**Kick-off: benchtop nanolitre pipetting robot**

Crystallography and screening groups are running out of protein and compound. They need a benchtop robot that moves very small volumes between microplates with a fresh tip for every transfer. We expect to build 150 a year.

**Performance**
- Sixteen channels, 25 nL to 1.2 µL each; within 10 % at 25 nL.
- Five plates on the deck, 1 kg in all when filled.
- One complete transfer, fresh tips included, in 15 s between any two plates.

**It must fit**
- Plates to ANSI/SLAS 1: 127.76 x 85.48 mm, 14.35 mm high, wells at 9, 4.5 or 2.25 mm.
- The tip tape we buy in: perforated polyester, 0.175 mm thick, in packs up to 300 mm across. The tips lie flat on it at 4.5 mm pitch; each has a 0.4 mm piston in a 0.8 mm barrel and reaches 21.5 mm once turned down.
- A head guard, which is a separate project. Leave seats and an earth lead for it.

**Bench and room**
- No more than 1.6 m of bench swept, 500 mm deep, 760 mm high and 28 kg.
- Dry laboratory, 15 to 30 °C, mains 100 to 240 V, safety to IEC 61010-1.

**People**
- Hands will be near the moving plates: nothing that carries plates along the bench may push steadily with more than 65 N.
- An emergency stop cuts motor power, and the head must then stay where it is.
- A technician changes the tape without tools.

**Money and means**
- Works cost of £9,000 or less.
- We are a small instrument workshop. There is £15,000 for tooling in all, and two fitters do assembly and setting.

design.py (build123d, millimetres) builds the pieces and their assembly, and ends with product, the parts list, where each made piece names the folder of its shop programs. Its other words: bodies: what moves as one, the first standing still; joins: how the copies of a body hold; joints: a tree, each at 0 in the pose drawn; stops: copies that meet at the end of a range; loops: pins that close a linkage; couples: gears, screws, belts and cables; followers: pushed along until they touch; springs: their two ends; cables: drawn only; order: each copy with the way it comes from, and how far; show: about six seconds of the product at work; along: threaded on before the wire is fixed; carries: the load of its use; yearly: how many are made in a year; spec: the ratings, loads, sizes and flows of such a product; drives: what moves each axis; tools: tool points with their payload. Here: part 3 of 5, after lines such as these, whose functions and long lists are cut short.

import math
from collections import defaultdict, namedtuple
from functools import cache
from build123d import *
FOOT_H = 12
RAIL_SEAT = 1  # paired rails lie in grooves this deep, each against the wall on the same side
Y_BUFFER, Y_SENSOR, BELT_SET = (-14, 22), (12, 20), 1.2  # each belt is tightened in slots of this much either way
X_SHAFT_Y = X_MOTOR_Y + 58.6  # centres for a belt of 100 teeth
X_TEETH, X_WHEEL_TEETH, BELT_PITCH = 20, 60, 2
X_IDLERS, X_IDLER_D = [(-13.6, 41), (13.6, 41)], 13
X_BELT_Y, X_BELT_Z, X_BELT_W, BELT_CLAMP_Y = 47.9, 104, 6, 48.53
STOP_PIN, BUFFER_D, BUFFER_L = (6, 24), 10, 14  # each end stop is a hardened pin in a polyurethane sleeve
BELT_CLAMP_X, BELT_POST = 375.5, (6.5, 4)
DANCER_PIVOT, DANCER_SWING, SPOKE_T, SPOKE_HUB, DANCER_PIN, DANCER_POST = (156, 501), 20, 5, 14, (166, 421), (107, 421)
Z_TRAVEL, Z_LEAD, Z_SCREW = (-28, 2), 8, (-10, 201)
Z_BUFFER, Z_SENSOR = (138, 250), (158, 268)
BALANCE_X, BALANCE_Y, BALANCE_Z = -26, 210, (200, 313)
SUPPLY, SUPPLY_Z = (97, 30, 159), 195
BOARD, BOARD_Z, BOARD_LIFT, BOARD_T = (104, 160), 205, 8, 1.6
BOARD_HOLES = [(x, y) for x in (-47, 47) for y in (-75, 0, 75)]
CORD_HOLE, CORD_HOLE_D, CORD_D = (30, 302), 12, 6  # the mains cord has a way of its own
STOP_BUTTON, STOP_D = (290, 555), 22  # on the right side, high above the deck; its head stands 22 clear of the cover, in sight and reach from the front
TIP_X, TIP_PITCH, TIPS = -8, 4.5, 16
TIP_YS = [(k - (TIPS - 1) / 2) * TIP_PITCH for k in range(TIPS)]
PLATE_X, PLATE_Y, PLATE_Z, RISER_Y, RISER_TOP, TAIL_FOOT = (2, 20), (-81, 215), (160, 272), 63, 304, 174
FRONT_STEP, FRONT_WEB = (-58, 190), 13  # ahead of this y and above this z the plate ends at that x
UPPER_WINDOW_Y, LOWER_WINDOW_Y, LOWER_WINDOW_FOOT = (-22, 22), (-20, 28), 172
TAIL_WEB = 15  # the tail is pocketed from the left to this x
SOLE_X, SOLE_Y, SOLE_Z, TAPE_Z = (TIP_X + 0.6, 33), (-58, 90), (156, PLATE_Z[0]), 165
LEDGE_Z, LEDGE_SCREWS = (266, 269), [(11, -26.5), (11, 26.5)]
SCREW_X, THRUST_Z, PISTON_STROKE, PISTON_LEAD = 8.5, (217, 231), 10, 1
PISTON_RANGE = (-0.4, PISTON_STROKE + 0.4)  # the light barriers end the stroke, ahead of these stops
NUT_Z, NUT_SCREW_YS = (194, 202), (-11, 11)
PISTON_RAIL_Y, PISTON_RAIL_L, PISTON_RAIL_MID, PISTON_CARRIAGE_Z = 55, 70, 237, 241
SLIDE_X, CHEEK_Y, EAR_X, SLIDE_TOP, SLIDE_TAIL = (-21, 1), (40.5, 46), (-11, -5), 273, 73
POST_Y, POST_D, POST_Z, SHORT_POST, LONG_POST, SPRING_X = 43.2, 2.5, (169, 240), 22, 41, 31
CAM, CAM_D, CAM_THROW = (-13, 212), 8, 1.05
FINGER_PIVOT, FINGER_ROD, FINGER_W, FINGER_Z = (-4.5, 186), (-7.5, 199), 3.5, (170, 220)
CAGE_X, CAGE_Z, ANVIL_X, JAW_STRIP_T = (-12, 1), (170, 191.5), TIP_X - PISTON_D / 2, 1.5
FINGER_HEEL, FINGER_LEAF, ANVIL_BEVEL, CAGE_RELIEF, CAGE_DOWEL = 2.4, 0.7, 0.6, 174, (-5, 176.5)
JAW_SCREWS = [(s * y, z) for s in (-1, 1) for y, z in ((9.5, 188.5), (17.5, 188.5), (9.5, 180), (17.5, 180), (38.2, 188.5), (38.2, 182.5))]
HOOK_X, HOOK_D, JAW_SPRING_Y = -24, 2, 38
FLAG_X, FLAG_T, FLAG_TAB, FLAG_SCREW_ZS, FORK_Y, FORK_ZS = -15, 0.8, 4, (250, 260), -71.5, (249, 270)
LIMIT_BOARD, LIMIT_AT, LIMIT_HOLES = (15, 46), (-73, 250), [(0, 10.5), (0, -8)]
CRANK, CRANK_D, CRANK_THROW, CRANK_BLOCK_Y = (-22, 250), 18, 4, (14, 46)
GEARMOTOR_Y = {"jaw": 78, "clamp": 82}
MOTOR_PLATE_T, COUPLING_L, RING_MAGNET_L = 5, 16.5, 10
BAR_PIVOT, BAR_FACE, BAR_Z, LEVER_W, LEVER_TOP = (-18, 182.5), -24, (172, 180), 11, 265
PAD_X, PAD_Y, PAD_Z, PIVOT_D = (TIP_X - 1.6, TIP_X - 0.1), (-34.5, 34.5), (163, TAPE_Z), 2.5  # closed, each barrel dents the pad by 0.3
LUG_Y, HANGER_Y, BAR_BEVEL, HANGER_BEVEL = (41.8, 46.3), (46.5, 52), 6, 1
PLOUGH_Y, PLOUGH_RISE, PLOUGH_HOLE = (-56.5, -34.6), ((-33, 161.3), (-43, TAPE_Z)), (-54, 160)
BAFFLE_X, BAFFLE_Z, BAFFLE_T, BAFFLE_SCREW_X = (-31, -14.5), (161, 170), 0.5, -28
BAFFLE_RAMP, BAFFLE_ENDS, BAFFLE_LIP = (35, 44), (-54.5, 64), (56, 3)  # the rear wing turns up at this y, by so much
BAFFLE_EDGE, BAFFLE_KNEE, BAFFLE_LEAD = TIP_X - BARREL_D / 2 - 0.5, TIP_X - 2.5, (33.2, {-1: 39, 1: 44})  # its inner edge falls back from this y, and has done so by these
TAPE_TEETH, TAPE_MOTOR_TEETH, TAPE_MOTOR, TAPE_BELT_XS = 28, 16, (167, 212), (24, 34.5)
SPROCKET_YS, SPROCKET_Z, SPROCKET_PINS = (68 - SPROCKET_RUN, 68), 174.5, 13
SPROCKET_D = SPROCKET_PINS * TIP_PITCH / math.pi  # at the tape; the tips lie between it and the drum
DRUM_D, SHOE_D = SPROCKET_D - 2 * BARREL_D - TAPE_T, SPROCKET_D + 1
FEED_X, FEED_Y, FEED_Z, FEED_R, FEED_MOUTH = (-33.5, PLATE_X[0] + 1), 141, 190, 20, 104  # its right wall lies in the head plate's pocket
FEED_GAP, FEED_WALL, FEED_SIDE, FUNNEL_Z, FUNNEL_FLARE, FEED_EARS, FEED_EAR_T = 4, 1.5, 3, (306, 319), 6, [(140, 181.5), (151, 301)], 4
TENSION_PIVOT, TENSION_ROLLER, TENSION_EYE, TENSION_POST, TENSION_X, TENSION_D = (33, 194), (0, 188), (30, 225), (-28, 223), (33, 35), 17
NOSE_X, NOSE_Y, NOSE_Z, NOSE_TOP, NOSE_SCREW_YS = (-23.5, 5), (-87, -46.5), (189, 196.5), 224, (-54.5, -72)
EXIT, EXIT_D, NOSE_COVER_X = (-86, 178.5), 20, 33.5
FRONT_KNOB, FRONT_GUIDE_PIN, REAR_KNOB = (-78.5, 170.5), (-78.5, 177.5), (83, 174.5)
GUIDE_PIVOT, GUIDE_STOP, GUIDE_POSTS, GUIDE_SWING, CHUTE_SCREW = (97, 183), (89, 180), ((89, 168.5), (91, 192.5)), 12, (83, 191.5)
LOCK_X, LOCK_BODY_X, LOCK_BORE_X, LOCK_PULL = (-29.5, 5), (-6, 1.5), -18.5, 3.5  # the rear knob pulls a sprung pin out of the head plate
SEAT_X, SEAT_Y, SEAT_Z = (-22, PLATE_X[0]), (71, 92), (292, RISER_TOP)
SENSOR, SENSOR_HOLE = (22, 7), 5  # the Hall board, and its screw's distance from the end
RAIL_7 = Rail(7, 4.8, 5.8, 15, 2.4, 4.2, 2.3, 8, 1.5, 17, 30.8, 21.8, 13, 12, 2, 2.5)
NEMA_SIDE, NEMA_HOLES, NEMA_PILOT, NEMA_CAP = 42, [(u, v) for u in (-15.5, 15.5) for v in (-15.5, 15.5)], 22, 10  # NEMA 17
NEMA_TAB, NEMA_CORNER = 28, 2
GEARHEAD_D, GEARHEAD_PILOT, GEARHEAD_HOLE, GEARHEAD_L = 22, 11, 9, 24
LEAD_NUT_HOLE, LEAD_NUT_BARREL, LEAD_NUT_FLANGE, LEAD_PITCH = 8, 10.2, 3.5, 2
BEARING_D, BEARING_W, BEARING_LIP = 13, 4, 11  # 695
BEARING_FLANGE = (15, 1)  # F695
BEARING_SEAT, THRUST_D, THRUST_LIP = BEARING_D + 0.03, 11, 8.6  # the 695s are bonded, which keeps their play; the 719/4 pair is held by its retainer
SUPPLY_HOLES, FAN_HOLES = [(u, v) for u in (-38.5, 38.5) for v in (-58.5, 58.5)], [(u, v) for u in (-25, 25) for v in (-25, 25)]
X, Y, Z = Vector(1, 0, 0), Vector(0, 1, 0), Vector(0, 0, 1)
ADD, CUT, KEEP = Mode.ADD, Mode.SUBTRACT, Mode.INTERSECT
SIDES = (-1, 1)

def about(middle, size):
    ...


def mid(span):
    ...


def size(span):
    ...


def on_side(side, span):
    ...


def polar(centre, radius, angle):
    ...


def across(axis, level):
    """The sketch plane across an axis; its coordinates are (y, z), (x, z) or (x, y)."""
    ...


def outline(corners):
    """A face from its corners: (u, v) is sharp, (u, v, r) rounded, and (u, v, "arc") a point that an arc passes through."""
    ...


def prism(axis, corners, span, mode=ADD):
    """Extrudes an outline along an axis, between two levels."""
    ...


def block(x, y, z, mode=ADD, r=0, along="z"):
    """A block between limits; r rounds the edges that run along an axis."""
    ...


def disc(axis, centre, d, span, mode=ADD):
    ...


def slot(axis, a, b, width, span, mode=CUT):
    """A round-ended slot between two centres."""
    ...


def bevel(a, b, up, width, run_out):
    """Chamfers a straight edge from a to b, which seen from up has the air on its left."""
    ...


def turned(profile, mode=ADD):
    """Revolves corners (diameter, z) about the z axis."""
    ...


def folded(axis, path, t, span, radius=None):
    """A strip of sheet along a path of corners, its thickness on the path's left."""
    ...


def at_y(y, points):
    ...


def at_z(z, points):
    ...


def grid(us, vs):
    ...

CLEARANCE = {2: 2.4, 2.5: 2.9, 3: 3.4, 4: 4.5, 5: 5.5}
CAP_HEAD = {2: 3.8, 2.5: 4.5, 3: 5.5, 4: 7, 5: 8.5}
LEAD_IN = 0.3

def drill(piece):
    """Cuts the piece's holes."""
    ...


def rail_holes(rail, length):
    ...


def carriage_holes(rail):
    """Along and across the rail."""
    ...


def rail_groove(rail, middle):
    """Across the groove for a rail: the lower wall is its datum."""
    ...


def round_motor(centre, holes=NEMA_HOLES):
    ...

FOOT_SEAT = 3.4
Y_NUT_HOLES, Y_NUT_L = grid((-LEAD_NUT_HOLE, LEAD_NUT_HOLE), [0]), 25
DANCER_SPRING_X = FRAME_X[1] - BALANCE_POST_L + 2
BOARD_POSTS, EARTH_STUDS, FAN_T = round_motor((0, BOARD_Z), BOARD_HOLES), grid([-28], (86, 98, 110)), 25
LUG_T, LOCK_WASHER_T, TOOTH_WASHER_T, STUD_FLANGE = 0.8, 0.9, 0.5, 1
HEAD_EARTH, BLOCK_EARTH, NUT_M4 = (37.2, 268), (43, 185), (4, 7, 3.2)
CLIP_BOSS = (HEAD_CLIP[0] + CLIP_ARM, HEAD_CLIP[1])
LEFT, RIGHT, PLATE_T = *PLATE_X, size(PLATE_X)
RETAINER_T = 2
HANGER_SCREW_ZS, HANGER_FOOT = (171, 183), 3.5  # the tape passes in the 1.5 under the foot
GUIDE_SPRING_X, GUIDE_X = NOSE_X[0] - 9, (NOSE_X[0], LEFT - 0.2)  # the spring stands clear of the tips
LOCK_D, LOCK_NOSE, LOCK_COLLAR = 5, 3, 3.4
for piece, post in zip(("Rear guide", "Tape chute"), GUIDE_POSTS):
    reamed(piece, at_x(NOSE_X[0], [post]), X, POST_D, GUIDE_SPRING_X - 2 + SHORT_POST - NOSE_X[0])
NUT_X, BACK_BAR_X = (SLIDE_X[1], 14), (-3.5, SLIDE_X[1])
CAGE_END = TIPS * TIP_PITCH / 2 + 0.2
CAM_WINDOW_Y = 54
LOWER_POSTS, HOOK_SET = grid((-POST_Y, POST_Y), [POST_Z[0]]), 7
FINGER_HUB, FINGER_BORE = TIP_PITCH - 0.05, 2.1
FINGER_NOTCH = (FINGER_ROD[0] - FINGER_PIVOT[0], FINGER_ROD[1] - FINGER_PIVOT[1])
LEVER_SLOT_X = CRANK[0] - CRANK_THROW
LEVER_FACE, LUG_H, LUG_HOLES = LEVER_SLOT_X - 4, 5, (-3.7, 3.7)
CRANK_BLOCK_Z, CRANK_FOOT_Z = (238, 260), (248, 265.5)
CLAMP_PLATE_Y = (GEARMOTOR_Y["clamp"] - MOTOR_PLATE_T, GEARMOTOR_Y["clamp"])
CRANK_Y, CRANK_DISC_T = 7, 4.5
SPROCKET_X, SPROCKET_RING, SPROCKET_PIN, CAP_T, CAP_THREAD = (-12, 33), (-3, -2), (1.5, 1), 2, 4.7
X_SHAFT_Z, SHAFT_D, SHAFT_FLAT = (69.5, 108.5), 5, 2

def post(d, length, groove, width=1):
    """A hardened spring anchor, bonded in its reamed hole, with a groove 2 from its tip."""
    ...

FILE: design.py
# ---------------------------------------------------------------- head
@cache
def make_head_plate():
    front, top, shoulder = PLATE_Y[0], PLATE_Z[1], LEDGE_Z[0]
    (w0, w1), sill = UPPER_WINDOW_Y, THRUST_Z[1]
    with BuildPart() as plate:
        prism("x", [(front, PLATE_Z[0]), (SOLE_Y[1], PLATE_Z[0]), (SOLE_Y[1] + 2.5, TAIL_FOOT, 4.5), (PLATE_Y[1], TAIL_FOOT), (PLATE_Y[1], RISER_TOP), (RISER_Y, RISER_TOP), (RISER_Y, top, 4.5), (40, top),
                    (40, shoulder, 3.2), (w1, shoulder), (w1, sill, 4.5), (w0, sill, 4.5), (w0, shoulder), (-35, shoulder, 3.2), (-35, top), (front, top)], PLATE_X)
        block(PLATE_X, LOWER_WINDOW_Y, (LOWER_WINDOW_FOOT, THRUST_Z[0]), CUT, r=4.5, along="x")
        block((FRONT_WEB, RIGHT), (front - 10, FRONT_STEP[0]), (FRONT_STEP[1], top + 10), CUT, r=4.5, along="x")
        block((LEFT, TAIL_WEB), (96, 204), (186, 298), CUT, r=4.5, along="x")
        block((LEFT, FEED_X[1] + 0.5), about(FEED_Y, FEED_GAP + 2 * FEED_WALL + 2), (290, RISER_TOP), CUT)  # the feed chute passes the pocket's rim
        for (y, z), width in [(TAPE_MOTOR, NEMA_PILOT + 0.1)] + [(at, CLEARANCE[3]) for at in round_motor(TAPE_MOTOR)]:
            slot("x", (y - BELT_SET, z), (y + BELT_SET, z), width, PLATE_X)
        slot("x", (Z_BUFFER[0], Z_BUFFER[1] - Z_TRAVEL[1] + 0.5), (Z_BUFFER[0], Z_BUFFER[1] - Z_TRAVEL[0] - 0.5), BUFFER_D + 1, PLATE_X)
        for y, z in LOWER_POSTS:  # the lower spring posts end the piston's stroke in these slots
            slot("x", (y, z + PISTON_RANGE[0] + 0.8), (y, z + PISTON_RANGE[1] - 0.8), POST_D + 1.62, PLATE_X)
        for side in SIDES:
            block((LEFT, LEFT + RAIL_SEAT), rail_groove(RAIL_7, side * PISTON_RAIL_Y), (PISTON_RAIL_MID - PISTON_RAIL_L / 2 - 2.5, top + 5), CUT, r=2.2, along="x")
        drill("Head plate")
    return plate.part


@cache
def make_sole_plate():
    """Its upstand is the clamp's fixed jaw, and carries the tape; the plough at its front end lifts the used tips level again."""
    (end, start), face, wing, (foot, top) = PLOUGH_Y, SOLE_X[0], NOSE_X[0], PLOUGH_RISE
    with BuildPart() as sole:
        prism("z", [(LEFT, end), (LEFT, 50), (face, 50), (face, start, 2.2), (wing, start - (face - wing)), (wing, end)], (SOLE_Z[0], TAPE_Z))
        prism("x", [foot, (foot[0], TAPE_Z + 1), (top[0], TAPE_Z + 1), top], (wing, face), CUT)
        block((LEFT, SOLE_X[1]), SOLE_Y, SOLE_Z)
        drill("Sole plate")
    return sole.part


@cache
def make_motor_ledge():
    (x0, x1), y = about(SCREW_X, NEMA_SIDE), NEMA_SIDE / 2
    with BuildPart() as ledge:
        prism("z", [(x0, -y, 2), (LEFT, -y, 2), (LEFT, -31), (x1, -31, 2), (x1, 36, 2), (LEFT, 36), (LEFT, y, 2), (x0, y, 2)], LEDGE_Z)
        disc("z", (SCREW_X, 0), NEMA_PILOT + 0.1, LEDGE_Z, CUT)
        drill("Motor ledge")
    return ledge.part


@cache
def make_bearing_retainer():
    span = (THRUST_Z[1], THRUST_Z[1] + RETAINER_T)
    with BuildPart() as retainer:
        block(PLATE_X, about(0, 30), span, r=3)
        disc("z", (SCREW_X, 0), THRUST_LIP, span, CUT)
        drill("Bearing retainer")
    return retainer.part


PISTON_SCREW_Z = (190, 248)
PISTON_THREADS = [(6, 0, 28), (4, 43.5, 49)]  # diameter, from, to


@cache
def make_piston_screw():
    """Lead screw M6 x 1, journal for the matched pair of bearings, thread for their lock nut, end for the coupling."""
    shoulder, length = THRUST_Z[1] - 8 - PISTON_SCREW_Z[0], size(PISTON_SCREW_Z)
    (lead, _, run), (lock, start, end) = PISTON_THREADS
    with BuildPart() as screw:
        turned([(0, 0), (lead - 1.4, 0), (lead, 0.7), (lead, run), (4.6, run), (4.6, run + 2), (5.6, run + 2), (5.6, shoulder), (4, shoulder), (4, start - 1.5), (3, start - 1.5), (3, start), (lock, start),
                (lock, end - 0.5), (3, end), (3, length - LEAD_IN), (3 - 2 * LEAD_IN, length), (0, length)])
    return screw.part


@cache
def make_piston_nut():
    with BuildPart() as nut:
        block(NUT_X, about(0, 31), NUT_Z)
        drill("Piston nut")
    return nut.part


@cache
def make_piston_slide():
    (face, back), (inner, outer), chin, brow = SLIDE_X, CHEEK_Y, 196.5, 227
    ear = (outer + 0.5, PISTON_RAIL_Y + 9)
    with BuildPart() as slide:
        for side in SIDES:  # cheeks
            prism("y", [(face, brow), (face, chin), (-10.5, chin), (-10.5, 166.5), (back, 166.5), (back, brow)], on_side(side, CHEEK_Y))
        prism("x", [(-outer, brow), (-inner, brow), (-inner, 231, 3.2), (-7, 231), (-7, 252), (-22.5, 252, 4.5), (-22.5, SLIDE_TOP), (-outer, SLIDE_TOP)], SLIDE_X)  # front column
        prism("x", [(-7, 231), (inner, 231, 3.2), (inner, brow), (outer, brow), (outer, 237), (-7, 237)], (-8, back))  # bridge
        block(BACK_BAR_X, (-inner, inner), (NUT_Z[0] - 1, NUT_Z[1] + 1))
        block(EAR_X, (-ear[1], -outer), (224, 268))
        block((FLAG_X, EAR_X[0]), about(-PISTON_RAIL_Y, 5.4), (244, 268))
        block(EAR_X, ear, (brow, 254))
        block((face, EAR_X[1]), (outer, SLIDE_TAIL), (chin, brow))  # carries the jaw motor
        block((-8, EAR_X[1]), (outer, ear[0]), (brow, 237))
        block((face, back), (CAM_WINDOW_Y, SLIDE_TAIL + 5), about(CAM[1], 14.4), CUT, r=3.2, along="x")
        drill("Piston slide")
    return slide.part


ANVIL_EDGE, CAGE_Y = at_z(CAGE_Z[0], grid([ANVIL_X], (CAGE_END, -CAGE_END))), about(0, 2 * CHEEK_Y[0] - 0.04)


def tip_reliefs():
    """They clear the half-turned tip at each end of the row."""
    for side in SIDES:
        block(CAGE_X, on_side(side, (CAGE_END - 1.1, CHEEK_Y[1])), (CAGE_Z[0] - 5, CAGE_RELIEF), CUT, r=2.2, along="x")


@cache
def make_finger_cage():
    """Its ends carry the pivot rod and the anvil; its back wall takes the fingers' heels."""
    with BuildPart() as cage:
        block((ANVIL_X, CAGE_X[1]), CAGE_Y, CAGE_Z)
        block((ANVIL_X, FINGER_PIVOT[0] + FINGER_HEEL + 0.05), about(0, 2 * CAGE_END), CAGE_Z, CUT)
        tip_reliefs()
        drill("Finger cage")
    return cage.part


@cache
def make_anvil():
    """The fingers press the pistons against it; the jaw strip backs it."""
    with BuildPart() as anvil:
        block((CAGE_X[0], ANVIL_X), CAGE_Y, CAGE_Z)
        tip_reliefs()
        bevel(*ANVIL_EDGE, X, ANVIL_BEVEL, 0)
        drill("Anvil")
    return anvil.part


@cache
def make_jaw_strip():
    span = (CAGE_X[0] - JAW_STRIP_T, CAGE_X[0])
    with BuildPart() as strip:
        block(span, CAGE_Y, (176.5, CAGE_Z[1]), r=1, along="x")
        for y, z in JAW_SCREWS:
            if abs(y) > CAGE_END:  # open to the ends
                slot("x", (y, z), (math.copysign(CHEEK_Y[1], y), z), CLEARANCE[2], span)
        drill("Jaw strip")
    return strip.part


@cache
def make_finger():
    """Drawn open, about its pivot: the cam bears on the upper arm, the return rod in the notch, the foot on the piston. The leaf above the foot bends 0.3 and grips with 11 N."""
    cam_face = CAM[0] - CAM_THROW + CAM_D / 2 - FINGER_PIVOT[0]
    foot, top = (z - FINGER_PIVOT[1] for z in FINGER_Z)
    pad, leaf = -2.48, about(-1.4, FINGER_LEAF)
    heel = [polar((0, 0), FINGER_HEEL, -56), (FINGER_HEEL, 0, "arc"), polar((0, 0), FINGER_HEEL, 20)]
    with BuildPart() as finger:
        prism("y", [(leaf[0], foot), (leaf[1], foot), (leaf[1], -3.8, 1.6), *heel, (-1.8, 11.5), (-1.8, 15.5), (cam_face + 2, 19), (cam_face + 2, top), (cam_face, top), (cam_face, 17), (-6.2, 15), (-6.2, 11.5), (-3.2, 6),
                    (-2.4, 0), (leaf[0], -3, 1.6), (leaf[0], foot + 3.6, 1.6), (pad, foot + 2.2), (pad, foot + 1)], about(0, FINGER_W))
        slot("y", FINGER_NOTCH, (0, FINGER_NOTCH[1]), FINGER_BORE, about(0, FINGER_W))
        disc("y", (0, 0), 4, (FINGER_W / 2, FINGER_HUB - FINGER_W / 2))
        drill("Finger")
    return finger.part


CAM_BEARING_YS = (-CHEEK_Y[1] - BEARING_FLANGE[1], CHEEK_Y[0] - BEARING_FLANGE[1])
CAM_Y, CAM_ROOT, MAGNET_FLAT = (CAM_BEARING_YS[0], 62.5), CAM_D - 0.6, 2
CAM_BODY, CAM_FLAT = (BEARING_W + 0.5, size(CAM_BEARING_YS) - 0.5), (CHEEK_Y[1] - CAM_Y[0], size(CAM_Y))
CAM_GROOVES = [about(y + TIP_PITCH / 2 - CAM_Y[0], 1) for y in TIP_YS[1:-1:2]]


@cache
def make_jaw_cam():
    """An eccentric with a land for each pair of fingers, between two journals; the flat clocks the home magnet."""
    start, end = CAM_BODY
    with BuildPart() as cam:
        turned([(0, 0), (SHAFT_D - 2 * LEAD_IN, 0), (SHAFT_D, LEAD_IN), (SHAFT_D, size(CAM_Y) - LEAD_IN), (SHAFT_D - 2 * LEAD_IN, size(CAM_Y)), (0, size(CAM_Y))])
        edge = [(0, start), (CAM_D, start), *[p for a, b in CAM_GROOVES for p in ((CAM_D, a), (CAM_ROOT, a), (CAM_ROOT, b), (CAM_D, b))], (CAM_D, end), (0, end)]
        revolve(Plane.XZ * outline([(d / 2 - CAM_THROW, z) for d, z in edge]), Axis((-CAM_THROW, 0, 0), Z))
        for span in ((BEARING_W, start), (end, end + 0.5)):
            disc("z", (0, 0), 5.8, span)
        block((MAGNET_FLAT, SHAFT_D), about(0, SHAFT_D), CAM_FLAT, CUT)
    return cam.part


HOOK_R, HOOK_TIP, HOOK_REACH = 3, 7, SLIDE_X[0] + HOOK_SET - HOOK_X + HOOK_D / 2
HOOK_GROOVE, HOOK_ROOT = about(POST_Y - JAW_SPRING_Y, 0.5), 1.4


@cache
def make_spring_hook():
    """A bent wire anchor; the jaw spring's loop sits in the groove near its tip."""
    with BuildPart() as hook:
        with BuildLine():
            FilletPolyline((0, 0, 0), (-HOOK_REACH, 0, 0), (-HOOK_REACH, HOOK_TIP, 0), radius=HOOK_R)
        with BuildSketch(Plane.YZ):
            Circle(HOOK_D / 2)
        sweep()
        with BuildSketch(across("y", HOOK_GROOVE[1])), Locations((-HOOK_REACH, 0)):
            Circle(HOOK_D)
            Circle(HOOK_ROOT / 2, mode=CUT)
        extrude(amount=size(HOOK_GROOVE), mode=CUT)
    return hook.part


@cache
def make_flag():
    face, y = FLAG_X - FLAG_T, -PISTON_RAIL_Y
    with BuildPart() as flag:
        block((face, FLAG_X), about(y, 16), (237, 271), r=1, along="x")
        for z in (FORK_ZS[0] + FLAG_TAB / 2, FORK_ZS[1] - PISTON_STROKE - FLAG_TAB / 2):  # a tab's edge meets its beam at each end of the stroke
            folded("z", [(face, y - 7), (face, FORK_Y - FLAG_T / 2), (-3.5, FORK_Y - FLAG_T / 2)], FLAG_T, about(z, FLAG_TAB))
        for a, b in ((248, 253), (258, 267), (240.5, 242.5)):
            slot("x", (y, a), (y, b), 2.9, (face, FLAG_X))
    return flag.part


def gearmotor_plate(name, centre, x, y, z):
    with BuildPart() as plate:
        block(x, y, z, r=1, along="y")
        disc("y", centre, GEARHEAD_PILOT + 0.1, y, CUT)
        drill(name)
    return plate.part


@cache
def make_jaw_motor_plate():
    return gearmotor_plate("Jaw motor plate", CAM, about(CAM[0], 20), (SLIDE_TAIL, GEARMOTOR_Y["jaw"]), about(CAM[1], 30))


@cache
def make_clamp_motor_plate():
    return gearmotor_plate("Clamp motor plate", CRANK, (CRANK[0] - 11, LEFT), CLAMP_PLATE_Y, about(CRANK[1], 24))


@cache
def make_crank_block():
    x0, x1 = CRANK[0] - 9, -10
    with BuildPart() as bearing_block:
        block((x0, x1), CRANK_BLOCK_Y, CRANK_BLOCK_Z)
        prism("y", [(x1, CRANK_FOOT_Z[0]), (LEFT, CRANK_FOOT_Z[0]), (LEFT, CRANK_FOOT_Z[1]), (-7, CRANK_FOOT_Z[1]), (-7, CRANK_BLOCK_Z[1]), (x1, CRANK_BLOCK_Z[1])], (34, CRANK_BLOCK_Y[1]))
        drill("Crank block")
    return bearing_block.part


CRANK_L = 60
CRANK_FLAT = (CRANK_BLOCK_Y[1] - CRANK_Y, CRANK_L)


@cache
def make_clamp_crank():
    shoulder = CRANK_BLOCK_Y[0] - CRANK_Y
    with BuildPart() as crank:
        turned([(0, 0), (CRANK_D - 0.8, 0), (CRANK_D, 0.4), (CRANK_D, CRANK_DISC_T), (7, CRANK_DISC_T), (7, shoulder), (SHAFT_D, shoulder), (SHAFT_D, CRANK_L - LEAD_IN), (SHAFT_D - 2 * LEAD_IN, CRANK_L), (0, CRANK_L)])
        block((MAGNET_FLAT, SHAFT_D), about(0, SHAFT_D), CRANK_FLAT, CUT)  # clocks the home magnet
        drill("Clamp crank")
    return crank.part


@cache
def make_clamp_lever():
    face, width = LEVER_FACE, about(0, LEVER_W)
    with BuildPart() as lever:
        prism("y", [(face, LEVER_TOP), (face, 171), (BAR_FACE, 167), (BAR_FACE, 189), (face + 5, 193), (face + 5, 234), (face + 8, 239), (face + 8, LEVER_TOP)], width)
        slot("y", *[(LEVER_SLOT_X, CRANK[1] + s * (CRANK_THROW + 1.5)) for s in SIDES], 3.06, width)
        drill("Clamp lever")
    return lever.part


BAR_EDGE = at_z(PAD_Z[0], grid([BAR_FACE], PAD_Y))


@cache
def make_clamp_bar():
    """The pad on its lip presses the tips' barrels against the sole plate's jaw."""
    back = BAR_FACE + 7
    half = [(PAD_Y[1], PAD_Z[0]), (PAD_Y[1], BAR_Z[0], 2.2), (LUG_Y[1], BAR_Z[0]), (LUG_Y[1], BAR_Z[1]), (LEVER_W / 2, BAR_Z[1], 5.2), (LEVER_W / 2, 187)]
    with BuildPart() as bar:
        prism("x", half + [(-c[0], *c[1:]) for c in half[::-1]], (BAR_FACE, back))
        for side in SIDES:
            block((back, BAR_PIVOT[0] + 6), on_side(side, LUG_Y), BAR_Z)
        block((back, PAD_X[0]), PAD_Y, PAD_Z)
        bevel(*BAR_EDGE, -X, BAR_BEVEL, 3)
        drill("Clamp bar")
    return bar.part


@cache
def make_clamp_pad():
    with BuildPart() as pad:
        block(PAD_X, PAD_Y, PAD_Z)
    return pad.part


@cache
def make_pivot_lug():
    with BuildPart() as lug:
        block(about(0, 12), about(0, size(LUG_Y)), about(0, LUG_H))
        drill("Pivot lug")
    return lug.part


HANGER_EDGE = at_y(size(HANGER_Y) / 2, grid((BAFFLE_X[0] - LEFT, 0), [BAFFLE_Z[1] - BAR_PIVOT[1] - HANGER_FOOT]))


@cache
def make_hanger():
    """Its upper arm carries the clamp bar's pivot, its foot the baffle; drawn from the head plate's face at the pivot's height."""
    foot, arm = BAFFLE_Z[1] - BAR_PIVOT[1], BAR_PIVOT[0] - LEFT - 3.5
    with BuildPart() as hanger:
        prism("y", [(0, foot - HANGER_FOOT), (0, 4), (arm, 4, 2), (arm, -4, 2), (-11, -4, 2.2), (-11, foot, 2.2), (BAFFLE_X[0] - LEFT, foot), (BAFFLE_X[0] - LEFT, foot - HANGER_FOOT)], about(0, size(HANGER_Y)))
        bevel(*HANGER_EDGE, Y, HANGER_BEVEL, 3)  # leads the tips under the foot
        drill("Hanger")
    return hanger.part


@cache
def make_baffle():
    """The slanted edge of its rear ramp turns the tips down as they come; its long edge keeps them so, and at the front it falls back ahead of the plough."""
    (low, high), (near, far), (front, rear), (lip, lift), (lead, clear) = BAFFLE_Z, BAFFLE_RAMP, BAFFLE_ENDS, BAFFLE_LIP, BAFFLE_LEAD
    (outer, inner), air, wings = BAFFLE_X, BAFFLE_EDGE + 1, (high - 1, high + lift + 1)
    ramp = Vector(0, far - near, high - low).normalized()
    with BuildPart() as baffle:
        folded("x", [(front, high), (-far, high), (-near, low), (near, low), (far, high), (lip, high), (rear, high + lift)], BAFFLE_T, (outer, BAFFLE_EDGE))
        for side, end in zip(SIDES, BAFFLE_ENDS):
            prism("z", [(BAFFLE_EDGE, side * lead), (air, side * lead), (air, side * near), (BAFFLE_KNEE, side * near)], (low - 1, low + 2), CUT)
            corners = [(air, near), (BAFFLE_KNEE, near), (inner, clear[side]), (inner, far + 1), (air, far + 1)]
            gusset = Wire.make_polygon([(x, side * y, low + (y - near) * ramp.Z / ramp.Y) for x, y in corners])
            extrude(Face(gusset), amount=2 * BAFFLE_T, dir=(0, -side * ramp.Z, ramp.Y), both=True, mode=CUT)
            block((inner, air), sorted((side * far, end + side)), wings, CUT)
            prism("z", [(outer - 1, end - side * 3), (outer + 3, end + side), (outer - 1, end + side)], wings, CUT)
        drill("Baffle")
    return baffle.part


@cache
def make_sprocket():
    """Drum, ring of pins and shaft in one, drawn from the drum's face. The shaft has no flat: the two are phased on a gauge tape before their set screws bite."""
    def z(x):
        return x - SPROCKET_X[0]
    length, (wide, high) = size(SPROCKET_X), SPROCKET_PIN
    with BuildPart() as sprocket:
        turned([(0, CAP_THREAD + 0.8), (1.6, CAP_THREAD + 0.8), (1.6, CAP_THREAD), (2, CAP_THREAD), (2, 0), (DRUM_D - 0.4, 0), (DRUM_D, 0.2), (DRUM_D, z(LEFT) - 0.5), (7, z(LEFT) - 0.5), (7, z(LEFT)), (SHAFT_D, z(LEFT)),
                (SHAFT_D, length - LEAD_IN), (SHAFT_D - 2 * LEAD_IN, length), (0, length)])
        with BuildSketch(Plane.XY.offset(z(SPROCKET_RING[0]))):
            with PolarLocations(SPROCKET_D / 2, SPROCKET_PINS):
                Trapezoid(wide, 2 * high, 78, rotation=-90)
            Circle(SPROCKET_D / 2 + high - 0.1, mode=KEEP)
        extrude(amount=size(SPROCKET_RING))
        drill("Sprocket")
    return sprocket.part


@cache
def make_drum_cap():
    with BuildPart() as cap:
        disc("z", (0, 0), DRUM_D, (0, CAP_T))
        drill("Rear drum cap")
    return cap.part


def swing_slot(pivot, fixed, turns, x):
    """The slot in which a fixed pin of 3 lets a guide swing through turns."""
    reach, start = math.dist(pivot, fixed), math.degrees(math.atan2(fixed[1] - pivot[1], fixed[0] - pivot[0]))
    play = math.degrees(0.1 / reach)
    slot("x", polar(pivot, reach, start - turns[0] - play), polar(pivot, reach, start - turns[1] + play), 3.2, x)


def shoe(centre, x_to):
    """A tape guide's bed under its sprocket, level towards the clamp, and relieved for the pins."""
    disc("x", centre, SHOE_D, (NOSE_X[0], x_to), CUT)
    block((NOSE_X[0], x_to), sorted((centre[0], 0)), about(centre[1], SHOE_D), CUT)
    disc("x", centre, SPROCKET_D + 3, (SPROCKET_RING[0] - 1, x_to), CUT)


@cache
def make_front_guide():
    """With its knob slackened it swings open on its pin; its end is a lead-in, and the used tape leaves over its drum."""
    centre = (SPROCKET_YS[0], SPROCKET_Z)
    with BuildPart() as guide:
        prism("x", [(-57, 161), (-57, 163.2), (-66, 167), (-73.5, 171), (-76.3, 181), (EXIT[0], 181), (EXIT[0], 170), (-80, 166.5, 6), (-72, 161, 12)], (NOSE_X[0], LEFT))
        disc("x", EXIT, EXIT_D, (NOSE_X[0], NOSE_X[1] - 0.2))
        block((LEFT, NOSE_X[1]), (PLATE_Y[0] - 2.6, -70), (160, 190), CUT)
        shoe(centre, LEFT)
        swing_slot(FRONT_GUIDE_PIN, FRONT_KNOB, (-GUIDE_SWING, 0), (NOSE_X[0], LEFT))
        drill("Front guide")
    return guide.part


@cache
def make_rear_guide():
    centre = (SPROCKET_YS[1], SPROCKET_Z)
    with BuildPart() as guide:
        prism("x", [(62, 161), (80, 161, 12), (92, 165, 3), (92, 175, 3.2), (102, 178, 4), (102, 187.5, 4), (94, 187.5, 6), (81, 182, 6), (78.5, 173), (72, 167), (62, 167)], GUIDE_X)
        shoe(centre, GUIDE_X[1])
        swing_slot(GUIDE_PIVOT, GUIDE_STOP, (0, GUIDE_SWING), (LEFT - 4.5, LEFT))
        drill("Rear guide")
    return guide.part


@cache
def make_tape_chute():
    with BuildPart() as chute:
        prism("x", [(72, 196), (72, 186.5, 3), (82, 186.5, 6), (94, 190.3), (94, 196)], (NOSE_X[0], LEFT))
        drill("Tape chute")
    return chute.part


def feed_duct(width):
    """The feed chute's way, from its mouth round the bend and up to the funnel."""
    half, (neck, top) = width / 2, FUNNEL_Z
    return [(FEED_MOUTH, FEED_Z - half), (FEED_Y + half, FEED_Z - half, FEED_R + half), (FEED_Y + half, neck), (FEED_Y + half + FUNNEL_FLARE, top),
            (FEED_Y - half - FUNNEL_FLARE, top), (FEED_Y - half, neck), (FEED_Y - half, FEED_Z + half, FEED_R - half), (FEED_MOUTH, FEED_Z + half)]


@cache
def make_feed_chute():
    """A duct with four walls; it takes the tape's end under the well shelf and leads it over the rear guide to the sprocket."""
    (left, right), (neck, top), everywhere = FEED_X, FUNNEL_Z, (FEED_MOUTH - 1, FEED_Y + 20)
    edge = right - FEED_WALL  # guides the tape's perforated edge, half a millimetre proud of the head plate's face
    with BuildPart() as way:
        prism("x", feed_duct(FEED_GAP), (left + FEED_SIDE, edge + FUNNEL_FLARE))
        prism("y", [(left, PLATE_Z[0]), (edge, PLATE_Z[0]), (edge, neck), (edge + FUNNEL_FLARE, top), (left, top)], everywhere, KEEP)
    with BuildPart() as chute:
        prism("x", feed_duct(FEED_GAP + 2 * FEED_WALL), (left, right + FUNNEL_FLARE))
        block((right, RIGHT), everywhere, (PLATE_Z[0], RISER_TOP + 0.5), CUT)
        for (y, z), (u, v) in zip(FEED_EARS, ((-7, 10), (-7.5, 0))):
            slot("x", (y, z), (y + u, z + v), 8, (LEFT - FEED_EAR_T, LEFT), ADD)
        slot("x", CLIP_BOSS, (CLIP_BOSS[0] + 9, CLIP_BOSS[1] - 5), 10, (left, left + FEED_SIDE), ADD)
        disc("x", CLIP_BOSS, 9, (left, left + 6.5))
        add(way.part, mode=CUT)
        drill("Feed chute")
    return chute.part


LOCK_THREAD = NOSE_X[0] - LOCK_X[0]


@cache
def make_lock_pin():
    """Drawn from its threaded end."""
    def z(x):
        return x - LOCK_X[0]
    collar, (start, end), length = z(LOCK_BORE_X + LOCK_PULL), map(z, LOCK_BODY_X), size(LOCK_X)
    with BuildPart() as lock:
        turned([(0, 0), (3 - 2 * LEAD_IN, 0), (3, LEAD_IN), (3, collar), (LOCK_COLLAR, collar), (LOCK_COLLAR, start), (LOCK_D, start), (LOCK_D, end), (LOCK_NOSE, end), (LOCK_NOSE, length - 0.5), (LOCK_NOSE - 1, length), (0, length)])
    return lock.part


KNOB_D, KNOB_L, KNOB_NECK, SMALL_THREAD = 8.5, 10, 2, 6.8
SMALL_HOLE = [(0, SMALL_THREAD + 1), (2.5, SMALL_THREAD + 1), (2.5, SMALL_THREAD), (3, SMALL_THREAD)]  # M3


@cache
def make_knob():
    with BuildPart() as knob:
        turned([(3, 0), (6, 0), (6, KNOB_NECK), (KNOB_D - 0.8, KNOB_NECK), (KNOB_D, KNOB_NECK + 0.4), (KNOB_D, KNOB_L - 0.5), (KNOB_D - 1, KNOB_L), (0, KNOB_L), *SMALL_HOLE])
    return knob.part

@cache
def make_nose_block():
    wall = PLATE_Y[0]
    with BuildPart() as nose:
        prism("x", [(NOSE_Y[0], NOSE_Z[0]), (NOSE_Y[1], NOSE_Z[0]), (NOSE_Y[1], NOSE_Z[1]), (wall, NOSE_Z[1], 4.5), (wall, NOSE_TOP), (NOSE_Y[0], NOSE_TOP)], (NOSE_X[0], LEFT))
        block((LEFT, NOSE_X[1]), (NOSE_Y[0], wall - 0.1), (NOSE_Z[0], NOSE_TOP))
        disc("x", EXIT, EXIT_D + 6.4, NOSE_X, CUT)  # the tape's way out
        drill("Nose block")
    return nose.part


@cache
def make_nose_cover():
    front, side, height = NOSE_Y[0], NOSE_COVER_X, (SOLE_Z[1] - 2, NOSE_TOP)
    with BuildPart() as cover:
        prism("z", [(NOSE_X[1], front), (side, front), (side, -62), (side - 2.5, -62), (side - 2.5, front + 2.5), (14, front + 2.5), (14, PLATE_Y[0]), (NOSE_X[1], PLATE_Y[0])], height)
        disc("x", (SPROCKET_YS[0], SPROCKET_Z), 22.4, (side - 3, side), CUT)
        drill("Nose cover")
    return cover.part


@cache
def make_cover_seat():
    with BuildPart() as holder:
        block(SEAT_X, SEAT_Y, SEAT_Z)
        drill("Cover seat")
    return holder.part


@cache
def make_tension_lever():
    (py, pz), (ry, rz), (ey, ez) = TENSION_PIVOT, TENSION_ROLLER, TENSION_EYE
    with BuildPart() as lever:
        prism("x", [(ry - 5.5, rz - 5.9, 5), (py + 5.5, pz - 5.1, 5), (py + 4, ez + 3.5), (ey - 3, ez + 3.5), (py - 5, pz + 5.2, 3), (ry - 5.5, rz + 5.1, 5)], TENSION_X)
        disc("x", TENSION_EYE, 2, TENSION_X, CUT)
        drill("Tension lever")
    return lever.part


ROLLER_STUD_L, ROLLER_STUD_HEAD, TENSION_FLANGE = 13, (8, 1.5), (21, 1)


@cache
def make_roller_stud():
    d, t = ROLLER_STUD_HEAD
    with BuildPart() as stud:
        turned([(3, 0), (5.4, 0), (5.94, LEAD_IN), (5.94, ROLLER_STUD_L - t), (d, ROLLER_STUD_L - t), (d, ROLLER_STUD_L), (0, ROLLER_STUD_L), *SMALL_HOLE])
    return stud.part


@cache
def make_tension_roller():
    width, (rim, t) = ROLLER_STUD_L - 0.7, TENSION_FLANGE
    with BuildPart() as roller:
        turned([(6, 0), (rim, 0), (rim, t), (TENSION_D, t), (TENSION_D, width - t), (rim, width - t), (rim, width), (8.5, width), (8.5, width - 1.1), (6, width - 1.1)])
    return roller.part


@cache
def make_short_post():
    return post(POST_D, SHORT_POST, 1.8)


@cache
def make_long_post():
    return post(POST_D, LONG_POST, 1.8)


# Coil springs: where the ends sit, outside diameter, wire, coils, free length. Each is drawn as the tube that it fills
# The two backlash springs pull 24 N or more: over the slide's 5.5 N and the drag of sixteen pistons, taken as 1 N each, so the nut never changes flank.
Spring = namedtuple("Spring", "a b outer wire coils free")
SPRINGS = {
    "Backlash spring": [Spring(Vector(SPRING_X, y, POST_Z[0] + 0.9), Vector(SPRING_X, y, POST_Z[1] - 0.9), 5.6, 0.8, 43, 43) for y in (-POST_Y, POST_Y)],
    "Tension spring": [Spring(Vector(mid(TENSION_X), TENSION_POST[0] + 0.9, TENSION_POST[1]), Vector(mid(TENSION_X), TENSION_EYE[0] - 3, TENSION_EYE[1]), 4.5, 0.55, 64, 42)],
    "Jaw spring": [Spring(Vector(HOOK_X, y, FINGER_ROD[1]), Vector(FINGER_ROD[0] - 1, y, FINGER_ROD[1]), 2.6, 0.3, 22, 10.5) for y in (-JAW_SPRING_Y, JAW_SPRING_Y)],
    "Guide spring": [Spring(Vector(GUIDE_SPRING_X, GUIDE_POSTS[0][0], GUIDE_POSTS[0][1] + 0.9), Vector(GUIDE_SPRING_X, GUIDE_POSTS[1][0], GUIDE_POSTS[1][1] - 0.9), 3.4, 0.45, 24, 16)],
    # It carries the head's 30 N within 9 N over the whole stroke. That is 0.006 N m at the screw, against the motor's detent of 0.015
    "Balance spring": [Spring(Vector(BALANCE_X, BALANCE_Y, BALANCE_Z[0] + 3.3), Vector(BALANCE_X, BALANCE_Y, BALANCE_Z[1] - 3.3), 15, 1.4, 28, 65)],
    # Wound open, without initial tension, it only just carries the dancer: 0.15 N m against 0.116. Before the reel slips the dancer stores 47 of tape at the core and 66 from a full reel,
    # at 0.1 to 1.9 N, and so takes up the head's stroke of 30. Under a pack radius of 85 it then lies on its far stop; under 50 the controller, which counts the tips, draws new tape at 20 mm/s
    "Dancer spring": [Spring(Vector(DANCER_SPRING_X, DANCER_PIN[0] - 3.3, DANCER_PIN[1]), Vector(DANCER_SPRING_X, DANCER_POST[0] + 2.5, DANCER_POST[1]), 8, 0.55, 24, 30)],
    "Lock spring": [Spring(Vector(LOCK_BORE_X, *REAR_KNOB), Vector(LOCK_BODY_X[0], *REAR_KNOB), 4.6, 0.5, 10, 17)],
}


@cache
def coil(name):
    s = SPRINGS[name][0]
    with BuildPart() as spring:
        turned([(s.outer - 2 * s.wire, 0), (s.outer, 0), (s.outer, (s.b - s.a).length), (s.outer - 2 * s.wire, (s.b - s.a).length)])
    return spring.part


def make_backlash_spring():
    return coil("Backlash spring")


def make_tension_spring():
    return coil("Tension spring")


def make_jaw_spring():
    return coil("Jaw spring")


def make_guide_spring():
    return coil("Guide spring")


def make_balance_spring():
    return coil("Balance spring")


def make_dancer_spring():
    return coil("Dancer spring")


def make_lock_spring():
    return coil("Lock spring")


# ---------------------------------------------------------------- circuit boards, bare
def bare_board(x, y, holes, d):
    with BuildPart() as board:
        block(x, y, (0, BOARD_T), r=1)
        for at in holes:
            disc("z", at, d, (0, BOARD_T), CUT)
    return board.part


@cache
def make_controller_board():
    return bare_board(about(0, BOARD[0]), about(0, BOARD[1]), BOARD_HOLES, 3.2)


@cache
def make_sensor_board():
    return bare_board((-SENSOR_HOLE, SENSOR[0] - SENSOR_HOLE), about(0, SENSOR[1]), [(0, 0)], 2.7)


@cache
def make_limit_board():
    return bare_board(about(0, LIMIT_BOARD[0]), about(0, LIMIT_BOARD[1]), LIMIT_HOLES, 2.7)


# ---------------------------------------------------------------- bought parts
def hexagon(flats, span, mode=ADD):
    prism("z", [polar((0, 0), flats / math.sqrt(3), 60 * k) for k in range(6)], span, mode)


@cache
def make_screw(kind, d, length):
    head = CAP_HEAD[d]
    rim, top, key = {"Cap": ([(d, 0), (head, 0), (head, 0.9 * d), (head - 0.2 * d, d)], d, 0.78 * d),
                     "Button": ([(d, 0), (1.9 * d, 0), (1.9 * d, 0.08 * d), (1.5 * d, 0.36 * d, "arc"), (0.9 * d, 0.55 * d)], 0.55 * d, 0.62 * d),
                     "Countersunk": ([(d, -0.62 * d), (2.24 * d, 0)], 0, 0.65 * d)}[kind]
    with BuildPart() as screw:
        turned([(0, -length), (0.76 * d, -length), (d, 0.12 * d - length), *rim, (0, top)])
        hexagon(key, (top - 0.45 * d, top), CUT)
    return screw.part


@cache
def sleeve(outer, inner, length):
    with BuildPart() as tube:
        disc("z", (0, 0), outer, (0, length))
        if inner:
            disc("z", (0, 0), inner, (0, length), CUT)
    return tube.part


@cache
def pin(d, length):
    with BuildPart() as dowel:
        turned([(0, 0), (0.8 * d, 0), (d, 0.1 * d), (d, length - 0.1 * d), (0.8 * d, length), (0, length)])
    return dowel.part


@cache
def make_stud(d, length):
    """Set screws, threaded rod and inserts hang from z = 0."""
    with BuildPart() as stud:
        turned([(0, 0), (d, 0), (d, 0.12 * d - length), (0.76 * d, -length), (0, -length)])
    return stud.part


@cache
def make_insert():
    with BuildPart() as insert:
        turned([(3, 0), (4, 0), (4, -4), (3, -4)])
    return insert.part


@cache
def make_nut(d, flats, height):
    with BuildPart() as nut:
        hexagon(flats, (0, height))
        disc("z", (0, 0), d, (0, height), CUT)
    return nut.part


@cache
def make_lock_nut():
    with BuildPart() as nut:
        add(make_nut(*NUT_M4))
        turned([(4, 3.2), (6.6, 3.2), (6.6, 4.5), (5.6, 5), (4, 5)])
    return nut.part


@cache
def make_standoff(d, flats, length):
    with BuildPart() as standoff:
        hexagon(flats, (0, length))
        disc("z", (0, 0), d, (-6, 0))
        disc("z", (0, 0), d, (length - min(length - 2, 9), length), CUT)
    return standoff.part


@cache
def make_shoulder_screw(d, length, thread, head):
    """Its shoulder bears on z = 0."""
    with BuildPart() as screw:
        turned([(0, -5), (thread, -5), (thread, 0), (d, 0), (d, length), (d + 3, length), (d + 3, length + head), (0, length + head)])
        hexagon(d / 2 + 0.5, (length + head - 2, length + head), CUT)
    return screw.part


@cache
def make_outer_ring(d, split):
    with BuildPart() as ring:
        turned([(split + 0.1, 0.3), (d - 1.6, 0.3), (d - 1.6, 0), (d - 0.3, 0), (d, 0.15), (d, BEARING_W - 0.15), (d - 0.3, BEARING_W), (d - 1.6, BEARING_W), (d - 1.6, BEARING_W - 0.3), (split + 0.1, BEARING_W - 0.3)])
    return ring.part


@cache
def make_flanged_ring():
    d, t = BEARING_FLANGE
    with BuildPart() as ring:
        add(make_outer_ring(BEARING_D, 7.6))
        turned([(BEARING_D - 1, 0), (d - 0.3, 0), (d, 0.15), (d, t), (BEARING_D - 1, t)])
    return ring.part


@cache
def make_inner_ring(d, bore_d):
    with BuildPart() as ring:
        turned([(bore_d + 0.4, 0), (d, 0), (d, BEARING_W), (bore_d + 0.4, BEARING_W), (bore_d, BEARING_W - 0.2), (bore_d, 0.2)])
    return ring.part


@cache
def make_foot():
    with BuildPart() as foot:
        turned([(5.3, 0), (25, 0), (21, -FOOT_H, 1), (11, -FOOT_H), (11, -FOOT_SEAT), (5.3, -FOOT_SEAT)])
    return foot.part


def rail_section(rail, play=0.0):
    w, n, h = rail.width / 2 + play, rail.waist / 2 + play, rail.height
    half = [(w, -play), (w, h * 0.45), (n, h * 0.58), (n, h * 0.68), (w, h * 0.8), (w, h * 0.95 + play), (w - h * 0.05, h + play)]
    return half + [(-y, z) for y, z in half[::-1]]


@cache
def make_rail(rail, length):
    with BuildPart() as bar:
        prism("x", rail_section(rail), about(0, length))
        with Locations(*[(x, 0, rail.height) for x in rail_holes(rail, length)]):
            CounterBoreHole(rail.hole / 2, rail.head / 2, rail.sink, rail.height)
    return bar.part


@cache
def make_carriage(rail):
    with BuildPart() as carriage:
        block(about(0, rail.steel), about(0, rail.wide), (rail.gap, rail.top))
        block(about(0, rail.long), about(0, rail.wide * 0.97), (rail.gap, rail.top - 0.4))
        prism("x", rail_section(rail, 0.04), about(0, rail.long), CUT)
        for at in carriage_holes(rail):
            disc("z", at, rail.thread, (rail.top - rail.deep, rail.top), CUT)
    return carriage.part


def nema_slice(span, side=NEMA_SIDE, corner=3.5, r=0):
    a, b = side / 2, side / 2 - corner
    prism("z", [(x, y, r) for x, y in ((a, -b), (a, b), (b, a), (-b, a), (-a, b), (-a, -b), (-b, -a), (b, -a))], span)


def stator_tabs(length, mode):
    """The stator's four faces reach between the caps' corners."""
    for u, v in ((NEMA_SIDE, NEMA_TAB), (NEMA_TAB, NEMA_SIDE)):
        block(about(0, u), about(0, v), (NEMA_CAP + 1 - length, -NEMA_CAP), mode)


@cache
def make_motor_caps(length, shaft=5):
    with BuildPart() as caps:
        for span in ((-NEMA_CAP - NEMA_CORNER, 0), (-length, NEMA_CAP + NEMA_CORNER + 1 - length)):
            nema_slice(span, r=4)
        chamfer(caps.faces().sort_by(Axis.Z)[0].edges(), 0.6)
        stator_tabs(length, CUT)
        block((-NEMA_SIDE / 2, 0.6 - NEMA_SIDE / 2), about(3, 9), about(4.5 - length, 4), CUT)  # lead outlet
        disc("z", (0, 0), NEMA_PILOT, (0, 2))
        disc("z", (0, 0), shaft + 0.1, (1 - NEMA_CAP, 2), CUT)
        disc("z", (0, 0), 28, (-length, 0.3 - length), CUT)
        for at in NEMA_HOLES:
            disc("z", at, 3, (-4.5, 0), CUT)
            disc("z", at, 6.4, (-length, 2 - length), CUT)
            disc("z", at, 5.2, (0.4 - length, 2 - length))
    return caps.part


@cache
def make_motor_stator(length):
    with BuildPart() as stator:
        nema_slice((NEMA_CAP + NEMA_CORNER + 1 - length, -NEMA_CAP - NEMA_CORNER), corner=6)
        stator_tabs(length, ADD)
    return stator.part


@cache
def make_motor_shaft(d, length, flat=0):
    with BuildPart() as shaft:
        turned([(0, 1.2 - NEMA_CAP), (d, 1.2 - NEMA_CAP), (d, length - LEAD_IN), (d - 2 * LEAD_IN, length), (0, length)])
        if flat:
            block((d / 2 - 0.5, d), about(0, d), (length - flat, length), CUT)
    return shaft.part


@cache
def make_lead_nut():
    """Its flange bears on z = 0."""
    with BuildPart() as nut:
        turned([(8, LEAD_NUT_FLANGE), (22, LEAD_NUT_FLANGE), (22, 0), (LEAD_NUT_BARREL, 0), (LEAD_NUT_BARREL, -11.5), (8, -11.5)])
        for k in range(4):
            disc("z", polar((0, 0), LEAD_NUT_HOLE, 90 * k), 3.5, (0, LEAD_NUT_FLANGE), CUT)
    return nut.part


@cache
def make_sprung_nut():
    """A spring presses its two halves against opposite flanks; its flange bears on z = 0."""
    coils = [p for z in range(5, 19, 2) for p in ((10.6, z), (12.6, z + 0.4), (12.6, z + 1.2), (10.6, z + 1.6))]
    with BuildPart() as nut:
        turned([(8, -11.5), (LEAD_NUT_BARREL, -11.5), (LEAD_NUT_BARREL, 0), (22, 0), (22, LEAD_NUT_FLANGE), (10.6, LEAD_NUT_FLANGE), *coils, (10.6, 19), (14, 19), (14, Y_NUT_L), (8, Y_NUT_L)])
        for at in Y_NUT_HOLES:
            disc("z", at, 3, (0, LEAD_NUT_FLANGE), CUT)
    return nut.part


@cache
def make_ring_magnet():
    with BuildPart() as magnet:
        add(sleeve(7.5, SHAFT_D + 0.05, RING_MAGNET_L))
        block((MAGNET_FLAT + 0.03, 3), about(0, 3.6), (0, RING_MAGNET_L))
    return magnet.part


@cache
def make_gearmotor_case():
    with BuildPart() as case:
        disc("z", (0, 0), GEARHEAD_D, (-GEARHEAD_L, 0))
        disc("z", (0, 0), GEARHEAD_PILOT, (0, 1.5))
        nema_slice((-GEARHEAD_L - 30, -GEARHEAD_L), 20, 2)
        disc("z", (0, 0), 4.1, (-9, 1.5), CUT)
        for y in (-GEARHEAD_HOLE, GEARHEAD_HOLE):
            disc("z", (0, y), 2, (-4, 0), CUT)
    return case.part


@cache
def make_coupling(length, bores, slits):
    """A clamp hub at each end; slits: the flexible part between them."""
    with BuildPart() as coupling:
        edge = [p for a, b in slits for p in ((13, a), (11, a), (11, b), (13, b))]
        turned([(bores[0], 0), (13, 0), *edge, (13, length), (bores[1], length), (bores[1], length / 2), (bores[0], length / 2)])
        for z in (2.4, length - 2.4):
            disc("y", (4.2, z), 3, (-7, -2.5), CUT)
    return coupling.part


def pitch_radius(teeth):
    return teeth * BELT_PITCH / (2 * math.pi)


BELT_LAND, BELT_BACK, BELT_TOOTH = 0.254, 0.376, 0.75
TOOTH = ((-0.68, 0), (-0.35, BELT_TOOTH), (0.35, BELT_TOOTH), (0.68, 0))


@cache
def make_pulley(teeth, faces, hub, hub_d, length):
    """Toothed over faces, with flanges, a boss at z = 0, and a set screw along x at the height hub."""
    r = pitch_radius(teeth) - BELT_LAND
    rim = 2 * r + 3.6
    with BuildPart() as pulley:
        disc("z", (0, 0), 7, (0, 0.5))
        disc("z", (0, 0), hub_d, (0.5, length))
        for a, b in faces:
            disc("z", (0, 0), rim, (a - 1, b + 1))
            with BuildSketch(Plane.XY.offset(a)):
                Circle(rim / 2 + 2)
                Circle(r, mode=CUT)
                with PolarLocations(r - 0.2, teeth):
                    Rectangle(1.1, 1.2)
            extrude(amount=b - a, mode=CUT)
        disc("z", (0, 0), SHAFT_D, (0, length), CUT)
        disc("x", (0, hub), 3, (0, hub_d), CUT)
    return pulley.part


@cache
def make_idler():
    with BuildPart() as idler:
        turned([(5.05, 0), (7, 0), (7, 4.9), (X_IDLER_D + 2, 4.9), (X_IDLER_D + 2, 5.6), (X_IDLER_D, 5.6), (X_IDLER_D, 12.2), (X_IDLER_D + 2, 12.2), (X_IDLER_D + 2, 12.9), (5.05, 12.9)])
    return idler.part


@cache
def make_belt(wheels, width):
    """Clockwise round wheels, each (x, y, pitch radius); a roller on the belt's back has a negative radius."""
    pairs = list(zip(wheels, wheels[1:] + wheels[:1]))
    ways = [math.degrees(math.atan2(b[1] - a[1], b[0] - a[0]) - math.asin((a[2] - b[2]) / math.dist(a[:2], b[:2]))) for a, b in pairs]

    def loop(h, tooth=()):
        corners = []
        for (a, b), way, onward in zip(pairs, ways, ways[1:] + ways[:1]):
            start, end = polar(a, a[2] + h, way + 90), polar(b, b[2] + h, way + 90)
            teeth = [polar(polar(start, s + u, way), depth, way - 90) for s in range(6, int(math.dist(start, end)) - 5, BELT_PITCH) for u, depth in tooth]
            wrap = -((way - onward) % 360) if b[2] > 0 else (onward - way) % 360
            corners += [start, *teeth, end, (*polar(b, b[2] + h, way + 90 + wrap / 2), "arc")]
        return corners
    with BuildPart() as belt:
        prism("z", loop(BELT_BACK), about(0, width))
        prism("z", loop(-BELT_LAND, TOOTH), about(0, width), CUT)
    return belt.part


# The deck's open belt is one length, drawn as two: its run under the deck, and the loop that stays round the idlers and the pulley
@cache
def make_deck_belt():
    """Each end goes round its clamp's post and back on itself."""
    back, land, width, fold = X_BELT_Y - BELT_BACK, X_BELT_Y + BELT_LAND, about(0, X_BELT_W), round(BELT_CLAMP_X - 12.5)
    teeth = [(x + u, land + h) for x in range(2 - fold, fold, BELT_PITCH) for u, h in TOOTH]
    with BuildPart() as belt:
        prism("z", [(fold, back), (-fold, back), (-fold, land), *teeth, (fold, land)], width)
        for side in SIDES:
            root, eye = side * (BELT_CLAMP_X + 1.5), (side * (BELT_CLAMP_X + BELT_POST[0]), BELT_CLAMP_Y)
            block(sorted((side * fold, root)), (back, 2 * BELT_CLAMP_Y - back), width)
            for radius, start, half, mode in ((BELT_POST[1] / 2 + 1.38, root, BELT_CLAMP_Y - back, ADD), (BELT_POST[1] / 2, root + side, 0.1, CUT)):
                a, tip, b = (polar(eye, radius, 90 - side * (90 + turn)) for turn in (-118, 0, 118))
                prism("z", [(start, BELT_CLAMP_Y + half), a, (*tip, "arc"), b, (start, BELT_CLAMP_Y - half)], width, mode)
    return belt.part


@cache
def make_belt_loop():
    idlers = [(x, y, y - X_BELT_Y) for x, y in X_IDLERS]
    ends = [(side * 40, X_BELT_Y + 10, 10) for side in SIDES]
    with BuildPart() as belt:
        add(make_belt((*ends, idlers[1], (0, X_SHAFT_Y, pitch_radius(X_TEETH)), idlers[0]), X_BELT_W))
        block(about(0, 60), (0, X_BELT_Y - BELT_BACK - 0.2), about(0, X_BELT_W), KEEP)
    return belt.part


@cache
def make_fork():
    """Slotted light barrier; it stands on z = 0."""
    with BuildPart() as fork:
        block(about(0, 11), about(0, 4.5), (0, 9))
        block(about(0, 3), about(0, 5), (2.5, 9), CUT)
    return fork.part


@cache
def make_supply():
    w, h, length = SUPPLY
    with BuildPart() as supply:
        block(about(0, length), about(0, w), (0, h))
        block((length / 2 - 17, length / 2), about(0, w - 4), (16, h), CUT)
        for k in range(-3, 4):
            disc("z", (length / 2 - 8, 9.5 * k), 6, (16, 18))
        with BuildSketch(Plane.XY.offset(h)), Locations((-8.5, 0)), GridLocations(12, 1, 10, 1):
            SlotOverall(70, 4, rotation=90)
        extrude(amount=-1, mode=CUT)
        for v, u in SUPPLY_HOLES:
            disc("z", (u, v), 3, (0, 3), CUT)
    return supply.part


@cache
def make_fan():
    with BuildPart() as fan:
        block(about(0, 60), about(0, 60), (0, FAN_T), r=4)
        disc("z", (0, 0), 57, (0, FAN_T), CUT)
        disc("z", (0, 0), 26, (0, FAN_T - 2))
        block(about(0, 58), about(0, 3), (0, 2))
        block(about(0, 3), about(0, 58), (0, 2))
        for k in range(7):
            add(Rot(0, 0, k * 360 / 7) * Pos(19.5, 0, 13) * Rot(40, 0, 0) * Solid.make_box(15, 16, 1, Plane((-7.5, -8, -0.5))))
        for at in FAN_HOLES:
            disc("z", at, 4.4, (0, FAN_T), CUT)
    return fan.part


@cache
def make_inlet():
    with BuildPart() as inlet:
        prism("z", [(15.5, -25.75, 2), (15.5, -9), (25, -4, 2), (25, 4, 2), (15.5, 9), (15.5, 25.75, 2), (-15.5, 25.75, 2), (-15.5, 9), (-25, 4, 2), (-25, -4, 2), (-15.5, -9), (-15.5, -25.75, 2)], (0, 3))
        block(about(0, 27.2), about(0, 47.2), (-22, 0), r=2)
        prism("z", [(-12, -21.5), (12, -21.5), (12, -10), (7, -5.5), (-7, -5.5), (-12, -10)], (-14, 3), CUT)
        for x, y in ((-7, -15.5), (7, -15.5), (0, -11.5)):
            block(about(x, 2), about(y, 4), (-14, -1))
            block(about(x, 0.8), about(y, 4.8), (-31, -22))
        block(about(0, 19), about(14, 13), (3, 6))  # rocker
        block(about(0, 22), about(0.3, 7), (3, 3.8))  # fuse drawer
        with Locations((-20, 0, 3), (20, 0, 3)):
            CounterSinkHole(1.7, 3.4, 3, 90)
    return inlet.part


BOOT = (30.2, 50.2)


@cache
def make_inlet_boot():
    with BuildPart() as boot:
        block(about(0, BOOT[0]), about(0, BOOT[1]), (-38, -5), r=3.5)
        block(about(0, 27.16), about(0, 47.16), (-36.5, -5), CUT, r=2)
        slot("y", (-1, -31.5), (3.5, -31.5), CORD_D, (-26, -20))
    return boot.part


@cache
def make_boot_tie():
    with BuildPart() as tie:
        block(about(0, BOOT[0] + 2), about(0, BOOT[1] + 2), about(-12, 3.6), r=4.5)
        block(about(0, BOOT[0]), about(0, BOOT[1]), about(-12, 3.6), CUT, r=3.5)
        block((BOOT[0] / 2, BOOT[0] / 2 + 4.5), about(0, 5), about(-12, 6))
    return tie.part


@cache
def make_weld_stud():
    with BuildPart() as stud:
        turned([(0, 0), (5.5, 0), (5.5, STUD_FLANGE), (3.54, STUD_FLANGE), (3.54, 2), (4, 2), (4, 15.5), (3, 16), (0, 16)])
    return stud.part


@cache
def make_data_port():
    with BuildPart() as port:
        block(about(0, 36), about(0, 14), (-6, 0), r=5)
        block(about(0, 17), about(0, 15), (-28, 0), r=2)
        block(about(0, 8.5), about(0, 7.8), (-9, 0), CUT)
        for x in (-13, 13):
            disc("z", (x, 0), 3, (-6, 0), CUT)
    return port.part


@cache
def make_stop_body():
    """Its collar bears on z = 0; one contact block."""
    with BuildPart() as body:
        turned([(0, -19), (STOP_D, -19), (STOP_D, 0), (29.5, 0), (29.5, 11, 1.2), (18, 11), (18, 20), (0, 20)])
        block(about(0, 9.7), about(0, 19), (-47, -19))
    return body.part
